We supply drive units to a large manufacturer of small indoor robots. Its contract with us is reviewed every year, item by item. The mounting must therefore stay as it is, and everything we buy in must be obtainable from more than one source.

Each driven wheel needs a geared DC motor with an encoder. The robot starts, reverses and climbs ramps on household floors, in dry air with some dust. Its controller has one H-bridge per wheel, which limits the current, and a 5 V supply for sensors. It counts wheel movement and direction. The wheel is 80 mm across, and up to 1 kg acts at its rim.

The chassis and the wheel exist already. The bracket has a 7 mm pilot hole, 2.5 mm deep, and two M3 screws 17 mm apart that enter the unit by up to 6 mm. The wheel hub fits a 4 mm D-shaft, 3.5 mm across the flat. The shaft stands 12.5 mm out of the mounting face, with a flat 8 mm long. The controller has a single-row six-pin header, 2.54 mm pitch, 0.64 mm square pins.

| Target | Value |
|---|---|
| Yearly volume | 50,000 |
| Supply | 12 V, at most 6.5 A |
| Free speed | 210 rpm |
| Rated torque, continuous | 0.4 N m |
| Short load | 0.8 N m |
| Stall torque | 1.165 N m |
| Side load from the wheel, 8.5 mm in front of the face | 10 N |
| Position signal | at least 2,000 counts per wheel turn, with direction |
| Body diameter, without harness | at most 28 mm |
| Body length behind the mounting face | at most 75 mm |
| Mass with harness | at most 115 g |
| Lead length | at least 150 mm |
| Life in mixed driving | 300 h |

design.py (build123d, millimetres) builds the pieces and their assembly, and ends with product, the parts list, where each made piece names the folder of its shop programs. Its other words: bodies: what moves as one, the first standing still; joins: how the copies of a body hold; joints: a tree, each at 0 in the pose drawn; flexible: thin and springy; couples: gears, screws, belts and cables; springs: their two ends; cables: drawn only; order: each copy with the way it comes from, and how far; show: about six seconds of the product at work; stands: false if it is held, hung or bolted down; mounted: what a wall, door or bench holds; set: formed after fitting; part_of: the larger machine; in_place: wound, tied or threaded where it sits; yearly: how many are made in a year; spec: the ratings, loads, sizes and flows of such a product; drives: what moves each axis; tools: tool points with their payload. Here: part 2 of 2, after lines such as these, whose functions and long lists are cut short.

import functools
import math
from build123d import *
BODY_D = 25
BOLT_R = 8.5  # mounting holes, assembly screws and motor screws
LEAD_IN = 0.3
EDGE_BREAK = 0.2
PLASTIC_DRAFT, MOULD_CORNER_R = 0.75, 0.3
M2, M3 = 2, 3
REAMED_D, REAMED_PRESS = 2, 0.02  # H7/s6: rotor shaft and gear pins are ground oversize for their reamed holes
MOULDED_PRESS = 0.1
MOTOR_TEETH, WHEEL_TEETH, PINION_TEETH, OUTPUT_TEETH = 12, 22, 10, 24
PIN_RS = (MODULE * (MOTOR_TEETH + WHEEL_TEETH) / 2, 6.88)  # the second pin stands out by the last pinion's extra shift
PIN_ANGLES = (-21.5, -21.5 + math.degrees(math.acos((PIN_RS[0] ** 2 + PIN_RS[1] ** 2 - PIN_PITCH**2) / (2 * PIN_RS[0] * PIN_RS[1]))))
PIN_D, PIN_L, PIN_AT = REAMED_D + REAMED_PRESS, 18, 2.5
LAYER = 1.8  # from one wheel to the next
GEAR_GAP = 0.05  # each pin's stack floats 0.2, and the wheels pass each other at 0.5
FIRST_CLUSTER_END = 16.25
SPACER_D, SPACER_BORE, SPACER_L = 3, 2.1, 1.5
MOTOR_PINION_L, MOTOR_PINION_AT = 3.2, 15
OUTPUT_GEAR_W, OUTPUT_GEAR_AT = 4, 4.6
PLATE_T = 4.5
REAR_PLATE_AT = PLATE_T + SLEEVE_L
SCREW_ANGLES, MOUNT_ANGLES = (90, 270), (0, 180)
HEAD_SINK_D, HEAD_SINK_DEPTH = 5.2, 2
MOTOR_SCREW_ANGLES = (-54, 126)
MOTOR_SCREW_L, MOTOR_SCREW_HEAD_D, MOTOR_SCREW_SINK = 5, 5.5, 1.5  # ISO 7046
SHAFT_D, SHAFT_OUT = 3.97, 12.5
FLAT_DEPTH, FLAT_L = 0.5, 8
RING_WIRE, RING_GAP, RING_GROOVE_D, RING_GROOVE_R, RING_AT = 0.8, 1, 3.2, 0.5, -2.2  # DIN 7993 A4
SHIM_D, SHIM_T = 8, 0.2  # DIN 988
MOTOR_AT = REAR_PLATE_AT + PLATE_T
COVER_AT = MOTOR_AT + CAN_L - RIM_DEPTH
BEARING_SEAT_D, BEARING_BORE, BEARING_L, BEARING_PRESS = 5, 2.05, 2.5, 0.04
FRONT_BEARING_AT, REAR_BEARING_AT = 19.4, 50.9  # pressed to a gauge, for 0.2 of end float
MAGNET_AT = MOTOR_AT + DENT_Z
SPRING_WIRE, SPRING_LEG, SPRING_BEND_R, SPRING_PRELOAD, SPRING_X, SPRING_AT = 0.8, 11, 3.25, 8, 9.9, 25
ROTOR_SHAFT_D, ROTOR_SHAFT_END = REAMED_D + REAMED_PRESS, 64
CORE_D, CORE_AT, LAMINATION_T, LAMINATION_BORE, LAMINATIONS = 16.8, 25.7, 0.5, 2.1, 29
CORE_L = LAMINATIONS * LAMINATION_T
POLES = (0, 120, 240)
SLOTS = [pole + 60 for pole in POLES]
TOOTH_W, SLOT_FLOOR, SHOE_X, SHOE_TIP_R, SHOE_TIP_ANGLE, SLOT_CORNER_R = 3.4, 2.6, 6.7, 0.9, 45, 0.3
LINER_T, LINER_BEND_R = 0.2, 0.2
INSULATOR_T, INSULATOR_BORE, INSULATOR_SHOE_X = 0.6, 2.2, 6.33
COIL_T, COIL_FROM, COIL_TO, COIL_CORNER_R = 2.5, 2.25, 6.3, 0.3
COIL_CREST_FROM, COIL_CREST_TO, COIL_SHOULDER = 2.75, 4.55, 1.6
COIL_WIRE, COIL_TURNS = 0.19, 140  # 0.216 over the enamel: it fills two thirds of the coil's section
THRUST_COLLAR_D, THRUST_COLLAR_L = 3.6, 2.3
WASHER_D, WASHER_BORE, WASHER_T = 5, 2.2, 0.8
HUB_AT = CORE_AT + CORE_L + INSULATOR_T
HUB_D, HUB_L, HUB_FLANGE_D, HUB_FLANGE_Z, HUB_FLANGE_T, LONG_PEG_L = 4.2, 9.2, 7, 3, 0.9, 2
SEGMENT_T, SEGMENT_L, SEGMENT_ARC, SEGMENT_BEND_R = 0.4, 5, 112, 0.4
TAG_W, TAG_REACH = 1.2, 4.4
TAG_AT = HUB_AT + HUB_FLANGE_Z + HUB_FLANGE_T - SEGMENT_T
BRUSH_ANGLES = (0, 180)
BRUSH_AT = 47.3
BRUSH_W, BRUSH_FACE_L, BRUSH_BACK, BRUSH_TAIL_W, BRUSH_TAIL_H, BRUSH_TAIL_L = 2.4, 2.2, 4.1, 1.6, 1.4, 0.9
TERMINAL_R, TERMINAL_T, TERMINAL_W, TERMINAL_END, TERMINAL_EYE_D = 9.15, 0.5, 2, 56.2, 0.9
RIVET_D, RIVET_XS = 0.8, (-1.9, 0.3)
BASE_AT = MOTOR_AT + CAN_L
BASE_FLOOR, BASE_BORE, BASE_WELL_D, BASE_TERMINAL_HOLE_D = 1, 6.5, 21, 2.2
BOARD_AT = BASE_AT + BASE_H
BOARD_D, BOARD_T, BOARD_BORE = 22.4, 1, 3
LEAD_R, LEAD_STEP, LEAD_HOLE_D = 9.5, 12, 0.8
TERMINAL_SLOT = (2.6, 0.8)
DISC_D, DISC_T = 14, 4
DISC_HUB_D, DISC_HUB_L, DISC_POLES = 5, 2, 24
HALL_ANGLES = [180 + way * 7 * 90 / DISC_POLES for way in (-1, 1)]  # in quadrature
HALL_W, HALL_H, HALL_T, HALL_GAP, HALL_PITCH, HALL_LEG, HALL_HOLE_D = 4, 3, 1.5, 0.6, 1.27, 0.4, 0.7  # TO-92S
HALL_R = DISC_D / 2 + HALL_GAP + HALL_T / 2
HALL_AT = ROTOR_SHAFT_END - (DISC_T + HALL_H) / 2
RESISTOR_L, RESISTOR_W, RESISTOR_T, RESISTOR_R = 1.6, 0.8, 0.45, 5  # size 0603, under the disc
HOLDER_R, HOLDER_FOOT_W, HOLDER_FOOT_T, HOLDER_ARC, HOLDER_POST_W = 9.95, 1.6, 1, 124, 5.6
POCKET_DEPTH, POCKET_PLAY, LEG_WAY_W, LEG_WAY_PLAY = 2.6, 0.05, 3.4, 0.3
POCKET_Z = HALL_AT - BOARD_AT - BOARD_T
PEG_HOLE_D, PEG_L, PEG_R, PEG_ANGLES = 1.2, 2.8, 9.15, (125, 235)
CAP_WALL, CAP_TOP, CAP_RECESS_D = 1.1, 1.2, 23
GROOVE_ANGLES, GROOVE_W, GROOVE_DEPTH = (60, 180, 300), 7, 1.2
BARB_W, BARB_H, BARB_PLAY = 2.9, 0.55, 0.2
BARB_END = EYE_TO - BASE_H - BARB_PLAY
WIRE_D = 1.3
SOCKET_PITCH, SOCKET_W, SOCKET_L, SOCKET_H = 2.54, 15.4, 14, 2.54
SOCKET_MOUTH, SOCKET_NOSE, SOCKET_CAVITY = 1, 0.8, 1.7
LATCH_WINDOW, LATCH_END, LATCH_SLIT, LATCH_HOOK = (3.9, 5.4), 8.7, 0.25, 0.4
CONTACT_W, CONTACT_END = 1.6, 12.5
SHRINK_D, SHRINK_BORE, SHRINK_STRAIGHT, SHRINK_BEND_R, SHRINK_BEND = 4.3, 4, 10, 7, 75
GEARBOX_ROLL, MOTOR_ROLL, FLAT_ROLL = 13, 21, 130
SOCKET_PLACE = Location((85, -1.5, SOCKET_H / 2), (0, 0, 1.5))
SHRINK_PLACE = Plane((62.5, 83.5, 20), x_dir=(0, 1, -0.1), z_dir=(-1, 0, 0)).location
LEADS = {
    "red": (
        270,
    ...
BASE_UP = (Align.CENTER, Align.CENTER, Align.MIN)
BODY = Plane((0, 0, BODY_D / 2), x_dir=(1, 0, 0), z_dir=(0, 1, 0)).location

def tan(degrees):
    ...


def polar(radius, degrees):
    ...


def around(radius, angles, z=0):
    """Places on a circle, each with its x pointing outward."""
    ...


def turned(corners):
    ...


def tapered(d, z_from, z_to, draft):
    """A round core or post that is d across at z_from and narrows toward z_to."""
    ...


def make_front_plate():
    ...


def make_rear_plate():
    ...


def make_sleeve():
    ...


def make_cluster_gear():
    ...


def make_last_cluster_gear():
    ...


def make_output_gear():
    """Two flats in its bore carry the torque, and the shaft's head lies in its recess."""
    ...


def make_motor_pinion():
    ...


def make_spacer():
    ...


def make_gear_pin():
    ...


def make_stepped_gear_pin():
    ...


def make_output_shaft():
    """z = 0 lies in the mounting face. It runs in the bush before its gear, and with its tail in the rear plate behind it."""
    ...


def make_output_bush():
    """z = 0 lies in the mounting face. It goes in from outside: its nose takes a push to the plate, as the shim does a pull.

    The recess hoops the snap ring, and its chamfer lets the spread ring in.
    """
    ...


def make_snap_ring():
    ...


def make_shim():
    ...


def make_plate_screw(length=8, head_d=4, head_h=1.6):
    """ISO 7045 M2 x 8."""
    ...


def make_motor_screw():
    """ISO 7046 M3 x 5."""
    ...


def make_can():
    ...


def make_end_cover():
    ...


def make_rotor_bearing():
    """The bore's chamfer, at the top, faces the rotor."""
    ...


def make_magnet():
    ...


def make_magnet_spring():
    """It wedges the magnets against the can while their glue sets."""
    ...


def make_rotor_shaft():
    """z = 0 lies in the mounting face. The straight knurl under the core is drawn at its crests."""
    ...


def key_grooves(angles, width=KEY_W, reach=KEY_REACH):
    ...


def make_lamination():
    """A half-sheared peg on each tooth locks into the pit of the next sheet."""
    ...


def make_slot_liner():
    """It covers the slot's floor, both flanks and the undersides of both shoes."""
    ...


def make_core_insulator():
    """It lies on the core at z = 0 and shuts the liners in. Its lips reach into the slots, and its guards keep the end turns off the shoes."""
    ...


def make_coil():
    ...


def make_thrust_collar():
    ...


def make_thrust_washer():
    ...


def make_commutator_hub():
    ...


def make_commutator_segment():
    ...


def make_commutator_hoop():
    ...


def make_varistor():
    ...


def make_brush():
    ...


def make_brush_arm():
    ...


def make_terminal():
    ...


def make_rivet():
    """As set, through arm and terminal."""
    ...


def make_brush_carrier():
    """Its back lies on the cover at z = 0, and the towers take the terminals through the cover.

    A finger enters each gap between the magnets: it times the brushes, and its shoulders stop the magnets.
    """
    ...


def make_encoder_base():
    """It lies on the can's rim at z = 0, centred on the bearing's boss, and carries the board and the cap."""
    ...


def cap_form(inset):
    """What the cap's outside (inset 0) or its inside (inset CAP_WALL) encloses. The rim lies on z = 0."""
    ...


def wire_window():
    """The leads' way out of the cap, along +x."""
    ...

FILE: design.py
def make_encoder_cap():
    floor_r = BODY_D / 2 - GROOVE_DEPTH
    with BuildPart() as barb:
        with BuildSketch(Plane.XZ):
            Polygon((floor_r - LEAD_IN, BOARD_T), (floor_r, BOARD_T), (floor_r + BARB_H, BARB_END - LEAD_IN), (floor_r + BARB_H, BARB_END), (floor_r - LEAD_IN, BARB_END), align=None)
        extrude(amount=BARB_W / 2, both=True)
    with BuildPart() as cap:
        add(cap_form(0))
        add(cap_form(CAP_WALL), mode=Mode.SUBTRACT)
        add(tapered(CAP_RECESS_D, 0, BOARD_T, PLASTIC_DRAFT), mode=Mode.SUBTRACT)
        add(wire_window(), mode=Mode.SUBTRACT)
        with Locations(around(0, GROOVE_ANGLES)):
            add(barb.part)
    return cap.part


def lead_angle(number):
    return (number - (len(LEADS) - 1) / 2) * LEAD_STEP


def make_encoder_board():
    with BuildPart() as board:
        with BuildSketch():
            Circle(BOARD_D / 2)
            Circle(BOARD_BORE / 2, mode=Mode.SUBTRACT)
            with Locations((0, TERMINAL_R), (0, -TERMINAL_R)):
                SlotOverall(*TERMINAL_SLOT, mode=Mode.SUBTRACT)
            with Locations(around(LEAD_R, map(lead_angle, range(len(LEADS))))):
                Circle(LEAD_HOLE_D / 2, mode=Mode.SUBTRACT)
            with Locations(around(HALL_R, HALL_ANGLES)):
                with GridLocations(0, HALL_PITCH, 1, 3):
                    Circle(HALL_HOLE_D / 2, mode=Mode.SUBTRACT)
            with Locations(around(PEG_R, PEG_ANGLES)):
                Circle(PEG_HOLE_D / 2, mode=Mode.SUBTRACT)
        extrude(amount=BOARD_T)
    return board.part


def hall_outline(play=0):
    """A sensor's body from above; the sensing face looks along -x."""
    with BuildSketch() as outline:
        Rectangle(HALL_T + play, HALL_W + play)
        chamfer(outline.vertices().group_by(Axis.X)[0], HALL_T / 2)
    return outline.sketch


def make_hall_sensor():
    """The board's underside lies on z = 0."""
    body_z = HALL_AT - BOARD_AT
    with BuildPart() as sensor:
        extrude(Pos(0, 0, body_z) * hall_outline(), HALL_H, dir=(0, 0, 1))
        with BuildSketch(Plane.XY.offset(body_z)):
            with GridLocations(0, HALL_PITCH, 1, 3):
                Rectangle(HALL_LEG, HALL_LEG)
        extrude(amount=-body_z - BASE_FLOOR / 2)
    return sensor.part


def make_resistor():
    """It lies on the board at z = 0, and pulls up one sensor's output."""
    with BuildPart() as resistor:
        Box(RESISTOR_L, RESISTOR_W, RESISTOR_T, align=BASE_UP)
    return resistor.part


def leg_way():
    with BuildPart() as way:
        extrude(key_grooves([0], LEG_WAY_W, HALL_R + HALL_LEG / 2 + LEG_WAY_PLAY), POCKET_Z, taper=PLASTIC_DRAFT)
    return way.part


def holder_post():
    """The post on +x: a dovetail pocket takes the sensor's body, over a way for its legs. Both are open toward the disc."""
    top, inside = POCKET_Z + POCKET_DEPTH, HALL_R - HALL_T / 2
    lean = top * tan(PLASTIC_DRAFT)
    with BuildPart() as post:
        add(turned([(inside - lean, 0), (HOLDER_R, 0), (HOLDER_R - lean, top), (inside, top)]))
        extrude(key_grooves([0], HOLDER_POST_W, BODY_D), top, taper=PLASTIC_DRAFT, mode=Mode.INTERSECT)
        extrude(Pos(HALL_R, 0, POCKET_Z) * hall_outline(POCKET_PLAY), POCKET_DEPTH, dir=(0, 0, 1), mode=Mode.SUBTRACT)
        extrude(Pos(HALL_R, 0, top) * hall_outline(LEAD_IN), LEAD_IN, dir=(0, 0, -1), taper=30, mode=Mode.SUBTRACT)
        extrude(Pos(0, 0, POCKET_Z) * key_grooves([0], HALL_W - HALL_T + LEAD_IN, HALL_R), POCKET_DEPTH, mode=Mode.SUBTRACT)
        add(leg_way(), mode=Mode.SUBTRACT)
    return post.part


def make_sensor_holder():
    """It stands on the board at z = 0, and sets the sensors' height, gap and phase. Its pegs pass through the board into the base."""
    peg = (PEG_HOLE_D + MOULDED_PRESS) / 2
    with BuildPart() as holder:
        with BuildSketch(Plane.XZ):
            with Locations((HOLDER_R, 0)):
                Rectangle(HOLDER_FOOT_W, HOLDER_FOOT_T, align=(Align.MAX, Align.MIN))
        foot = revolve(axis=Axis.Z, revolution_arc=HOLDER_ARC, mode=Mode.PRIVATE)
        add(foot, rotation=(0, 0, 180 - HOLDER_ARC / 2))
        extrude(key_grooves(HALL_ANGLES, HOLDER_POST_W - LEAD_IN, BODY_D), HOLDER_FOOT_T, mode=Mode.SUBTRACT)
        with Locations(around(0, HALL_ANGLES)):
            add(holder_post())
        with Locations(around(PEG_R, PEG_ANGLES)):
            add(turned([(0, 0), (peg, 0), (peg, LEAD_IN - PEG_L), (peg - LEAD_IN, -PEG_L), (0, -PEG_L)]))
    return holder.part


def make_magnet_disc():
    """Its rear face lies on z = 0."""
    bore = REAMED_D / 2
    return turned([
        (bore, 0), (DISC_D / 2, 0, LEAD_IN), (DISC_D / 2, -DISC_T, LEAD_IN), (DISC_HUB_D / 2, -DISC_T), (DISC_HUB_D / 2, -DISC_T - DISC_HUB_L),
        (bore + LEAD_IN, -DISC_T - DISC_HUB_L), (bore, LEAD_IN - DISC_T - DISC_HUB_L)])


# Harness


def socket_way(number):
    return ((len(LEADS) - 1) / 2 - number) * SOCKET_PITCH


def make_socket_housing():
    """The mouths lie on y = 0, and the latches look up."""
    along = (Align.CENTER, Align.MIN, Align.CENTER)
    standing = (Align.CENTER, Align.MIN, Align.MIN)
    with BuildPart() as way:
        with Locations((0, SOCKET_NOSE)):
            Box(SOCKET_CAVITY, SOCKET_L, SOCKET_CAVITY, align=along)
        with BuildSketch(Plane.XZ):
            Rectangle(SOCKET_MOUTH + 2 * LEAD_IN, SOCKET_MOUTH + 2 * LEAD_IN)
        extrude(amount=-LEAD_IN, taper=45)
        Box(SOCKET_MOUTH, SOCKET_NOSE, SOCKET_MOUTH, align=along)
        with Locations((0, LATCH_WINDOW[0])):
            Box(SOCKET_CAVITY, LATCH_WINDOW[1] - LATCH_WINDOW[0], SOCKET_H, align=standing)
            with GridLocations(SOCKET_CAVITY - LATCH_SLIT, 0, 2, 1):
                Box(LATCH_SLIT, LATCH_END - LATCH_WINDOW[0], SOCKET_H, align=standing)
        with BuildSketch(Plane.YZ):
            Polygon((LATCH_WINDOW[1], SOCKET_CAVITY / 2), (LATCH_WINDOW[1], SOCKET_CAVITY / 2 - LATCH_HOOK), (LATCH_WINDOW[1] + 4 * LATCH_HOOK, SOCKET_CAVITY / 2), align=None)
        extrude(amount=SOCKET_CAVITY / 2 - LATCH_SLIT, both=True, mode=Mode.SUBTRACT)
    with BuildPart() as housing:
        Box(SOCKET_W, SOCKET_L, SOCKET_H, align=along)
        with GridLocations(SOCKET_PITCH, 0, len(LEADS), 1):
            add(way.part, mode=Mode.SUBTRACT)
    return housing.part


def make_socket_contact():
    """A box for the pin, a neck that the latch drops into, and the crimp."""
    neck_from, neck_to = LATCH_WINDOW[1] - EDGE_BREAK / 4, LATCH_END
    with BuildPart() as contact:
        with BuildSketch(Plane.XZ.offset(-SOCKET_NOSE)):
            RectangleRounded(CONTACT_W, CONTACT_W, LEAD_IN)
            Rectangle(SOCKET_MOUTH, SOCKET_MOUTH, mode=Mode.SUBTRACT)
        extrude(amount=SOCKET_NOSE - CONTACT_END)
        with Locations((0, neck_from)):
            Box(CONTACT_W, neck_to - neck_from, CONTACT_W, align=(Align.CENTER, Align.MIN, Align.MIN), mode=Mode.SUBTRACT)
    return contact.part


def make_shrink_sleeve():
    with BuildPart() as sleeve:
        with BuildLine():
            straight = Line((0, 0), (SHRINK_STRAIGHT, 0))
            JernArc(straight @ 1, straight % 1, SHRINK_BEND_R, SHRINK_BEND)
        with BuildSketch(Plane.YZ):
            Circle(SHRINK_D / 2)
            Circle(SHRINK_BORE / 2, mode=Mode.SUBTRACT)
        sweep()
    return sleeve.part


# Places


def gearbox(station=0, radius=0, angle=0, spin=0):
    return BODY * Rot(0, 0, -GEARBOX_ROLL) * Location((*polar(radius, angle), station), (0, 0, spin))


def motor(station=0, angle=0):
    return BODY * Rot(0, 0, angle - MOTOR_ROLL) * Pos(0, 0, station)


def spot(place, *point):
    return (place * Pos(*point)).position


def heading(place, *way):
    return spot(place, *way) - place.position


def meshing(spin, teeth, centre, other_teeth, other_centre):
    """How far the other gear is turned when it meshes with this one."""
    line = math.degrees(math.atan2(other_centre[1] - centre[1], other_centre[0] - centre[0]))
    return line + 180 + 180 / other_teeth - (spin - line) * teeth / other_teeth


OUTPUT_SPIN = GEARBOX_ROLL - FLAT_ROLL
PINS = list(zip(PIN_RS, PIN_ANGLES))
CLUSTERS = {}
driven = (OUTPUT_SPIN, OUTPUT_TEETH, (0, 0))
for stage in (3, 2, 1, 0):
    on_pin = PINS[stage % 2]
    cluster_spin = meshing(*driven, PINION_TEETH, polar(*on_pin))
    CLUSTERS["ABCD"[stage]] = gearbox(FIRST_CLUSTER_END - stage * LAYER, *on_pin, cluster_spin)
    driven = (cluster_spin, WHEEL_TEETH, polar(*on_pin))
MOTOR_PINION_SPIN = meshing(*driven, MOTOR_TEETH, (0, 0))
SPACER_PLACES = [*[gearbox(PLATE_T + k * SPACER_L, *PINS[0]) for k in range(3)], gearbox(FIRST_CLUSTER_END - LAYER + GEAR_GAP, *PINS[1])]
FLIP = Rot(180, 0, 0)


def lead(number, colour):
    """One lead, from its hole in the board through the window and the sleeve to its contact."""
    in_bundle, outward, onward = LEADS[colour]
    inward, across = polar(WIRE_D, in_bundle)
    hole = motor(BOARD_AT + BOARD_T, lead_angle(number)) * Pos(LEAD_R, 0, 0)
    bend = [SHRINK_PLACE * Pos(SHRINK_STRAIGHT, SHRINK_BEND_R) * Rot(0, 0, angle) * Pos(0, -SHRINK_BEND_R) for angle in (SHRINK_BEND, SHRINK_BEND / 2, 0)]
    crimp = SOCKET_PLACE * Pos(socket_way(number), 0, 0)
    way = [
        (hole.position, heading(hole, 1, 0, 1)),
        *[(Vector(point), None) for point in outward],
        *[(spot(place, 0, inward, across), heading(place, -1, 0, 0)) for place in (*bend, SHRINK_PLACE)],
        *[(Vector(point), None) for point in onward],
        *[(spot(crimp, 0, y, 0), heading(crimp, 0, -1, 0)) for y in (SOCKET_L, CONTACT_END)]]
    smooth = lambda k: (way[k + 1][0] - way[k][0]).normalized() + (way[k][0] - way[k - 1][0]).normalized()
    through = [["frame", list(point), list((smooth(k) if along is None else along).normalized())] for k, (point, along) in enumerate(way)]
    return {"d": WIRE_D, "finish": f"{LEAD_COLOURS[colour]} plastic", "through": through}


def coil_end(pole, side):
    """One end of a coil's wire, up to the commutator tag beside it."""
    start, end = motor(HUB_AT + COIL_T / 2, pole), motor(TAG_AT, pole + 60 * side)
    return {"d": COIL_WIRE, "finish": "copper", "through": [
        ["rotor", list(spot(start, COIL_CREST_TO - COIL_CORNER_R, side * (TOOTH_W / 2 + COIL_T - COIL_CORNER_R), 0)), list(heading(start, 0, side / 2, 1))],
        ["rotor", list(spot(end, TAG_REACH - COIL_CORNER_R, -side * COIL_CORNER_R, 0)), list(heading(end, 0, 0, 1))]]}


if __name__ == "__main__":
    liner, spacer, cluster_gear, plate_screw, motor_screw = make_slot_liner(), make_spacer(), make_cluster_gear(), make_plate_screw(), make_motor_screw()
    bearing, magnet, spring, lamination, insulator = make_rotor_bearing(), make_magnet(), make_magnet_spring(), make_lamination(), make_core_insulator()
    coil, washer, segment, hall_sensor, contact = make_coil(), make_thrust_washer(), make_commutator_segment(), make_hall_sensor(), make_socket_contact()
    brush, arm, terminal, rivet, resistor = make_brush(), make_brush_arm(), make_terminal(), make_rivet(), make_resistor()
    assembly = Compound(children=[
        gearbox() * make_front_plate(),  # Front plate-1
        gearbox(PLATE_T) * make_sleeve(),  # Sleeve-1
        gearbox(REAR_PLATE_AT) * make_rear_plate(),  # Rear plate-1
        *[gearbox(HEAD_SINK_DEPTH, BOLT_R, angle) * FLIP * plate_screw for angle in SCREW_ANGLES],  # Plate screw
        *[gearbox(REAR_PLATE_AT + MOTOR_SCREW_SINK, BOLT_R, angle) * FLIP * motor_screw for angle in MOTOR_SCREW_ANGLES],  # Motor screw
        gearbox(PIN_AT, *PINS[0]) * make_gear_pin(),  # Gear pin-1
        gearbox(PIN_AT, *PINS[1]) * make_stepped_gear_pin(),  # Stepped gear pin-1
        *[place * spacer for place in SPACER_PLACES],  # Spacer
        *[CLUSTERS[name] * cluster_gear for name in "ABC"],  # Cluster gear
        CLUSTERS["D"] * make_last_cluster_gear(),  # Last cluster gear-1
        gearbox(OUTPUT_GEAR_AT, spin=OUTPUT_SPIN) * make_output_gear(),  # Output gear-1
        gearbox(spin=OUTPUT_SPIN) * make_output_shaft(),  # Output shaft-1
        gearbox() * make_output_bush(),  # Output bush-1
        gearbox(RING_AT) * make_snap_ring(),  # Snap ring-1
        gearbox(OUTPUT_GEAR_AT - SHIM_T) * make_shim(),  # Shim-1
        gearbox(MOTOR_PINION_AT, spin=MOTOR_PINION_SPIN) * make_motor_pinion(),  # Motor pinion-1
        motor(MOTOR_AT) * make_can(),  # Motor can-1
        motor(COVER_AT) * make_end_cover(),  # End cover-1
        *[place * bearing for place in (motor(FRONT_BEARING_AT), motor(REAR_BEARING_AT + BEARING_L) * FLIP)],  # Rotor bearing
        *[motor(MAGNET_AT, angle) * magnet for angle in BRUSH_ANGLES],  # Stator magnet
        *[motor(SPRING_AT, angle) * Pos(SPRING_X, 0, 0) * spring for angle in BRUSH_ANGLES],  # Magnet spring
        motor() * make_rotor_shaft(),  # Rotor shaft-1
        *[motor(CORE_AT + k * LAMINATION_T) * lamination for k in range(LAMINATIONS)],  # Lamination
        *[motor(CORE_AT, slot) * liner for slot in SLOTS],  # Slot liner
        *[place * insulator for place in (motor(CORE_AT) * FLIP, motor(CORE_AT + CORE_L))],  # Core insulator
        *[motor(CORE_AT + CORE_L / 2, pole) * coil for pole in POLES],  # Coil
        motor(CORE_AT - INSULATOR_T - THRUST_COLLAR_L) * make_thrust_collar(),  # Thrust collar-1
        *[motor(station) * washer for station in (CORE_AT - INSULATOR_T - THRUST_COLLAR_L - WASHER_T, HUB_AT + HUB_L)],  # Thrust washer
        motor(HUB_AT) * make_commutator_hub(),  # Commutator hub-1
        *[motor(TAG_AT, slot) * segment for slot in SLOTS],  # Commutator segment
        motor(TAG_AT + SEGMENT_T + SEGMENT_BEND_R) * make_commutator_hoop(),  # Commutator hoop-1
        motor(TAG_AT + SEGMENT_T) * make_varistor(),  # Varistor-1
        motor(COVER_AT) * make_brush_carrier(),  # Brush carrier-1
        *[motor(BRUSH_AT, angle) * terminal for angle in BRUSH_ANGLES],  # Terminal
        *[motor(BRUSH_AT, angle) * arm for angle in BRUSH_ANGLES],  # Brush arm
        *[motor(BRUSH_AT, angle) * brush for angle in BRUSH_ANGLES],  # Brush
        *[motor(BRUSH_AT, angle) * Location((x, TERMINAL_R + TERMINAL_T / 2, 0), (-90, 0, 0)) * rivet for angle in BRUSH_ANGLES for x in RIVET_XS],  # Rivet
        motor(BASE_AT) * make_encoder_base(),  # Encoder base-1
        motor(BOARD_AT) * make_encoder_board(),  # Encoder board-1
        motor(BOARD_AT + BOARD_T) * make_sensor_holder(),  # Sensor holder-1
        *[motor(BOARD_AT, angle) * Pos(HALL_R, 0, 0) * hall_sensor for angle in HALL_ANGLES],  # Hall sensor
        *[motor(BOARD_AT + BOARD_T, angle) * Pos(RESISTOR_R, 0, 0) * resistor for angle in HALL_ANGLES],  # Resistor
        motor(ROTOR_SHAFT_END) * make_magnet_disc(),  # Magnet disc-1
        motor(BOARD_AT) * make_encoder_cap(),  # Encoder cap-1
        SHRINK_PLACE * make_shrink_sleeve(),  # Shrink sleeve-1
        SOCKET_PLACE * make_socket_housing(),  # Socket housing-1
        *[SOCKET_PLACE * Pos(socket_way(k), 0, 0) * contact for k in range(len(LEADS))],  # Socket contact
    ])


def copies(name, count):
    return [f"{name}-{k + 1}" for k in range(count)]


def put(names, way, travel=60):
    return {"put": names.split(", ") if isinstance(names, str) else names, "from": list(way), "travel": travel}


def sprung(name, place, *tips):
    return {"copy": name, **{end: ["frame", list(spot(place, *tip, 0))] for end, tip in zip(("from", "to"), tips)}}


def first(name):
    return {"put": [name]}


REAR, FRONT = (0, 1, 0), (0, -1, 0)
ON_AXIS = [0, 0, BODY_D / 2]
STACK, COILS, SEGMENTS, CONTACTS = copies("Lamination", LAMINATIONS), copies("Coil", 3), copies("Commutator segment", 3), copies("Socket contact", len(LEADS))
LINERS, GEAR_PINS = copies("Slot liner", 3), ["Gear pin-1", "Stepped gear pin-1"]
LEAD_COLOURS = {"red": "#d8382c", "black": "black", "green": "#17705f", "blue": "#2440a8", "yellow": "#ecd020", "white": "white"}
GEAR_STEEL = "case-hardening steel 16MnCr5"
HOT_NYLON = "PA6 V0"

product = {
    "name": "25 mm gearmotor with encoder, 12 V, 46.85:1",
    "yearly": 50000,
    "pieces": {
        "Front plate": {"folder": "front_plate", "material": "zinc", "finish": "zinc"},
        "Rear plate": {"folder": "rear_plate", "material": "zinc", "finish": "zinc"},
        "Sleeve": {"folder": "sleeve", "material": "mild steel S235", "finish": "zinc steel"},
        "Gear pin": {"folder": "gear_pin", "material": "bearing steel 100Cr6", "finish": "ground steel"},
        "Stepped gear pin": {"folder": "stepped_gear_pin", "material": "bearing steel 100Cr6", "finish": "ground steel"},
        "Spacer": {"folder": "spacer", "material": "brass C360", "finish": "brass"},
        "Cluster gear": {"folder": "cluster_gear", "material": GEAR_STEEL, "finish": "steel"},
        "Last cluster gear": {"folder": "last_cluster_gear", "material": GEAR_STEEL, "finish": "steel"},
        "Output gear": {"folder": "output_gear", "material": GEAR_STEEL, "finish": "steel"},
        "Motor pinion": {"folder": "motor_pinion", "material": "brass C360", "finish": "brass"},
        "Output shaft": {"folder": "output_shaft", "material": "stainless steel 420", "finish": "stainless steel"},
        "Output bush": {"folder": "output_bush", "material": "sintered bronze", "finish": "bronze"},
        "Motor can": {"folder": "motor_can", "material": "steel DC01", "finish": "zinc steel", "set": True},
        "End cover": {"folder": "end_cover", "material": "steel DC01", "finish": "zinc steel"},
        "Rotor bearing": {"folder": "rotor_bearing", "material": "sintered bronze", "finish": "bronze"},
        "Magnet spring": {"folder": "magnet_spring", "material": "spring steel", "finish": "steel", "flexible": True},
        "Rotor shaft": {"folder": "rotor_shaft", "material": "stainless steel 420", "finish": "stainless steel"},
        "Lamination": {"folder": "lamination", "material": "electrical steel M400-50A", "finish": "steel"},
        "Core insulator": {"folder": "core_insulator", "material": HOT_NYLON, "finish": "white plastic"},
        "Thrust collar": {"folder": "thrust_collar", "material": "brass C360", "finish": "brass"},
        "Commutator hub": {"folder": "commutator_hub", "material": "PBT-GF30 V0", "finish": "dark grey plastic"},
        "Commutator segment": {"folder": "commutator_segment", "material": "copper", "finish": "copper"},
        "Commutator hoop": {"folder": "commutator_hoop", "material": HOT_NYLON, "finish": "white plastic"},
        "Brush carrier": {"folder": "brush_carrier", "material": "PA6-GF30 V0", "finish": "white plastic"},
        "Terminal": {"folder": "terminal", "material": "brass C260", "finish": "tin"},
        "Brush arm": {"folder": "brush_arm", "material": "phosphor bronze", "finish": "bronze", "flexible": True},
        "Encoder base": {"folder": "encoder_base", "material": "PA6", "finish": "black plastic"},
        "Encoder cap": {"folder": "encoder_cap", "material": "PA6", "finish": "black plastic"},
        "Sensor holder": {"folder": "sensor_holder", "material": "PA6", "finish": "black plastic"},
        "Encoder board": {"folder": "encoder_board", "material": "FR4", "finish": "green"},
        "Plate screw": {"bought": "ISO7045 M2x8"},  # these and the motor screws go in with thread locker
        "Motor screw": {"bought": "countersunk screw ISO 7046 M3x5, cross recess", "material": "steel", "finish": "zinc steel", "grams": 0.32,
                        "threads": [{"male": True, "d": M3, "pitch": 0.5, "from": [0, 0, (M3 - MOTOR_SCREW_HEAD_D) / 2], "to": [0, 0, -MOTOR_SCREW_L]}]},
        "Snap ring": {"bought": "round wire snap ring DIN 7993 A4, on a shaft 4, wire 0.8", "material": "spring steel", "finish": "steel", "grams": 0.05, "flexible": True},
        "Shim": {"bought": "shim ring 4 x 8 x 0.2, steel, DIN 988", "material": "steel", "finish": "steel", "grams": 0.06},  # 0.1 or 0.3 instead sets the output's end float
        "Stator magnet": {"bought": "ferrite arc magnet Y28H-2, Br 0.37 T, HcJ 390 kA/m, 22.3 x 17.4 x 18, for a 370 motor", "material": "hard ferrite", "finish": "dark grey", "grams": 5.2},
        "Coil": {"bought": f"enamelled copper wire {COIL_WIRE} mm, class 180, {COIL_TURNS} turns, 3.9 ohm", "material": "copper", "finish": "copper", "grams": 1.6},
        # The lining machine cuts the tape from the roll, creases it and pushes it into the slot.
        "Slot liner": {"bought": f"slot insulation tape DMD, class F, {LINER_T} x {CORE_L}, from the roll", "material": "PET", "finish": "white plastic", "grams": 0.06, "flexible": True},
        "Thrust washer": {"bought": "ptfe washer M2, 2.2 x 5 x 0.8", "material": "PTFE", "finish": "white plastic", "grams": 0.03},
        "Varistor": {"bought": "ring varistor 8.6 x 6.6, three electrodes, 18 V", "material": "ceramic", "finish": "grey", "grams": 0.07},
        "Brush": {"bought": "copper-graphite brush 2.4 x 2.2", "material": "graphite", "finish": "dark grey", "grams": 0.05},
        "Rivet": {"bought": "brass rivet 0.8 x 1.5", "material": "brass", "finish": "brass", "grams": 0.006},
        "Hall sensor": {"bought": "Hall latch A1220, TO-92S, 3 to 24 V, 4 mA, switches at 4 mT", "material": "epoxy", "finish": "black plastic", "grams": 0.11},
        "Resistor": {"bought": "chip resistor 0603, 10 kohm", "material": "ceramic", "finish": "grey", "grams": 0.002},
        "Magnet disc": {"bought": "encoder magnet disc 14 x 4, 24 poles, bore 2", "material": "bonded ferrite", "finish": "dark grey plastic", "grams": 2.2},
        "Shrink sleeve": {"bought": "heat-shrink tube 6 mm, 20 long", "material": "polyolefin", "finish": "black rubber", "grams": 0.08},  # drawn as shrunk
        "Socket housing": {"bought": "crimp socket 1 x 6, 2.54 mm pitch", "material": "PA66", "finish": "black plastic", "grams": 0.35},
        "Socket contact": {"bought": "crimp socket 1 x 6, 2.54 mm pitch", "material": "phosphor bronze", "finish": "tin", "grams": 0.08},
    },
    "bodies": {  # shim and thrust washers lie loose, and are listed with their shafts
        "frame": [],
        "output": ["Output shaft-1", "Output gear-1", "Snap ring-1", "Shim-1"],
        "cluster D": ["Last cluster gear-1"],
        "cluster C": ["Cluster gear-3"],
        "cluster B": ["Cluster gear-2"],
        "cluster A": ["Cluster gear-1"],
        "rotor": ["Rotor shaft-1", "Motor pinion-1", "Thrust collar-1", "Commutator hub-1", "Commutator hoop-1", "Varistor-1", "Magnet disc-1",
                  *STACK, *LINERS, *COILS, *SEGMENTS, *copies("Core insulator", 2), *copies("Thrust washer", 2)],
    },
    "joins": [
        ["Output bush-1", "Front plate-1", "press"],  # all three bushes go in on a mandrel, which sizes their bores
        ["Output gear-1", "Output shaft-1", "glue"],  # retaining compound fills the play; the flats carry the torque and the head the pull
        ["Snap ring-1", "Output shaft-1", "snap"],
        *[[pin, "Rear plate-1", "press"] for pin in GEAR_PINS],
        ["Rotor bearing-1", "Motor can-1", "press"],
        ["Rotor bearing-2", "End cover-1", "press"],
        *[[arc, "Motor can-1", "glue"] for arc in copies("Stator magnet", 2)],  # captive between the dents and the carrier's fingers, and magnetised in the can
        ["Motor can-1", "End cover-1", "stake"],
        ["Brush carrier-1", "End cover-1", "press"],
        *[[f"Terminal-{k}", "Brush carrier-1", "press"] for k in (1, 2)],
        *[[f"Brush-{k}", f"Brush arm-{k}", "press"] for k in (1, 2)],
        *[[f"Rivet-{k}", f"Terminal-{(k + 1) // 2}", "stake"] for k in (1, 2, 3, 4)],  # each through an arm and its terminal
        *[[name, "Rotor shaft-1", "press"] for name in (*STACK, "Thrust collar-1", "Commutator hub-1", "Motor pinion-1", "Magnet disc-1")],
        *[[sheet, behind, "press"] for sheet, behind in zip(STACK, STACK[1:])],  # peg in pit
        *[[name, "Commutator hub-1", "glue"] for name in SEGMENTS],  # heat-cured epoxy
        *[["Commutator hoop-1", name, "press"] for name in SEGMENTS],
        *[["Varistor-1", name, "solder"] for name in SEGMENTS],
        *[[name, "Core insulator-2", "tie"] for name in COILS],  # wound round a tooth over both insulators, and varnished
        *[[name, "Encoder board-1", "solder"] for name in (*copies("Terminal", 2), *copies("Hall sensor", 2), *copies("Resistor", 2))],
        ["Sensor holder-1", "Encoder board-1", "press"],
        ["Encoder cap-1", "Encoder base-1", "snap"],
    ],
    "joints": [
        {"name": "output", "type": "hinge", "on": "frame", "moves": "output", "at": ON_AXIS, "axis": REAR},
        *[{"name": f"cluster {name}", "type": "hinge", "on": "frame", "moves": f"cluster {name}", "at": list(place.position), "axis": REAR} for name, place in CLUSTERS.items()],
        {"name": "rotor", "type": "hinge", "on": "frame", "moves": "rotor", "at": list(motor(CORE_AT).position), "axis": REAR},
    ],
    "couples": [
        {"follows": "cluster D", "drive": "output", "ratio": -OUTPUT_TEETH / PINION_TEETH, "between": ["Last cluster gear-1", "Output gear-1"]},
        {"follows": "cluster C", "drive": "cluster D", "ratio": -WHEEL_TEETH / PINION_TEETH, "between": ["Cluster gear-3", "Last cluster gear-1"]},
        {"follows": "cluster B", "drive": "cluster C", "ratio": -WHEEL_TEETH / PINION_TEETH, "between": ["Cluster gear-2", "Cluster gear-3"]},
        {"follows": "cluster A", "drive": "cluster B", "ratio": -WHEEL_TEETH / PINION_TEETH, "between": ["Cluster gear-1", "Cluster gear-2"]},
        {"follows": "rotor", "drive": "cluster A", "ratio": -WHEEL_TEETH / MOTOR_TEETH, "between": ["Motor pinion-1", "Cluster gear-1"]},
    ],
    "springs": [
        *[sprung(f"Magnet spring-{k}", motor(SPRING_AT, angle), (SPRING_X, SPRING_BEND_R), (SPRING_X, -SPRING_BEND_R)) for k, angle in enumerate(BRUSH_ANGLES, 1)],
        *[sprung(f"Brush arm-{k}", motor(BRUSH_AT, angle), (RIVET_XS[0], TERMINAL_R - TERMINAL_T / 2), (0, BRUSH_BACK)) for k, angle in enumerate(BRUSH_ANGLES, 1)],
    ],
    # Duty: the gears bear the rated 0.4 N m for good, but the closed can sheds the heat of only 0.25 N m (1.27 A).
    # The host's current limit keeps to that on average: 0.4 N m (1.85 A) for 2 minutes in 10, and a stall for 2 seconds.
    "drives": [{"joint": "output", "by": ["Stator magnet-1", "Coil-1"], "rated": 0.4, "peak": 1.165, "speed": 1260, "brake": False}],
    # The payload is 1 kg on the rim of the host's 80 mm wheel, 0.39 N m; its point stands on the shaft
    "tools": [{"on": "Output shaft-1", "at": list(gearbox(FLAT_L / 2 - SHAFT_OUT).position), "payload_kg": 1}],
    # Supply: the host gives both rails, limits their current and cuts them; the unit has no driver, brake or stop button.
    # Motor rail: 12 V from the host's H-bridge, 0.3 A free, 5.6 A stalled: red and black leads, board, terminals, brush arms, brushes, commutator, coils in delta.
    # Sensor rail: 5 V, 10 mA from the host's logic supply: blue lead, and green for its ground, to both Hall sensors.
    # Leads: 24 AWG, each anchored by its solder joint in a plated hole; the coils' ends are soldered to the commutator's tags.
    # Encoder: channel A on the yellow lead and channel B on the white one, pulled up on the board, to the host's counter inputs.
    "cables": [*[lead(number, colour) for number, colour in enumerate(LEADS)], *[coil_end(pole, side) for pole in POLES for side in (-1, 1)]],
    "order": [
        {"group": "commutator", "steps": [first("Commutator hub-1"), *[put(name, REAR) for name in SEGMENTS], put("Commutator hoop-1", REAR)]},
        # The blanking die stacks and interlocks the sheets. The pack is pressed once onto the knurl, in a nest that stops the shaft's end.
        {"group": "core", "steps": [first(STACK[0]), *[put(name, REAR) for name in STACK[1:]]]},
        {"group": "rotor", "steps": [
            first("Rotor shaft-1"), put("@core", FRONT), put(LINERS, REAR), put("Core insulator-1", FRONT), put("Core insulator-2", REAR),
            put("Thrust collar-1", FRONT), put("@commutator", REAR), {"put": COILS, "in_place": "wound"}, put("Varistor-1", REAR),
            # The commutator is now trued with the rotor running on its journals, and the rotor is balanced.
            put("Thrust washer-1", FRONT), put("Thrust washer-2", REAR)]},
        *[{"group": f"brush {k}", "steps": [
            first(f"Terminal-{k}"), put(f"Brush arm-{k}", FRONT), put([f"Rivet-{2 * k - 1}", f"Rivet-{2 * k}"], heading(motor(0, angle), 0, 1, 0), 5),
            put(f"Brush-{k}", heading(motor(0, angle), 0, -1, 0), 5)]} for k, angle in enumerate(BRUSH_ANGLES, 1)],
        {"group": "end cover", "steps": [first("End cover-1"), put("Rotor bearing-2", FRONT), put("Brush carrier-1", FRONT), put("@brush 1", FRONT), put("@brush 2", FRONT)]},
        {"group": "output", "steps": [first("Output shaft-1"), put("Output gear-1", FRONT), put("Shim-1", FRONT)]},

        {"group": "front plate", "steps": [first("Front plate-1"), put("Output bush-1", FRONT), put("@output", REAR), put("Snap ring-1", FRONT)]},
        {"group": "rear plate", "steps": [first("Rear plate-1"), put(GEAR_PINS, FRONT)]},
        {"group": "board", "steps": [first("Encoder board-1"), put(copies("Resistor", 2), REAR), put("Sensor holder-1", REAR), put(copies("Hall sensor", 2), REAR)]},
        # The contacts are crimped to the leads and then pushed in one by one
        {"group": "socket", "steps": [{"put": ["Socket housing-1", *CONTACTS]}]},
        # The can comes with its four stops lanced, and the magnets are pushed home against them.
        first("Motor can-1"), put("Rotor bearing-1", REAR), put(copies("Stator magnet", 2), REAR), put(copies("Magnet spring", 2), REAR),
        # Two 1 mm pins stand through the cover's holes, with the brush arms hooked behind them; they are drawn out once the cover is home.
        put("@rotor", REAR), put("@end cover", REAR),
        # Pinion and disc are pressed flush with the shaft's ends while both are free, so that the far end stands on the anvil.
        put("Motor pinion-1", FRONT), put("Encoder base-1", REAR), put("@board", REAR), put("Magnet disc-1", REAR), put("Encoder cap-1", REAR),
        put("@rear plate", FRONT), put(copies("Motor screw", 2), FRONT),
        # The gears go in greased.
        put("Spacer-4", FRONT), put("Cluster gear-1", FRONT), put("Cluster gear-2", FRONT), put("Cluster gear-3", FRONT), put("Last cluster gear-1", FRONT),
        *[put(f"Spacer-{k}", FRONT) for k in (3, 2, 1)], put("Sleeve-1", FRONT), put("@front plate", FRONT), put(copies("Plate screw", 2), FRONT),
        put("Shrink sleeve-1", FRONT), put("@socket", FRONT),
    ],
    "show": [{"move": {"output": 360}, "seconds": 3}, {"move": {"output": -90}, "seconds": 2.5}, {"move": {"output": 0}, "seconds": 1}],
    "stands": False,
    "mounted": ["Front plate-1"],
    "part_of": "small robot",
    "spec": {"grams": 100, "volts": 12, "mates": [["Front plate-1", "M3"], ["Front plate-1", "holes 17"]], "loads": [{"joint": "output", "newton_metres": 0.8}]},
}
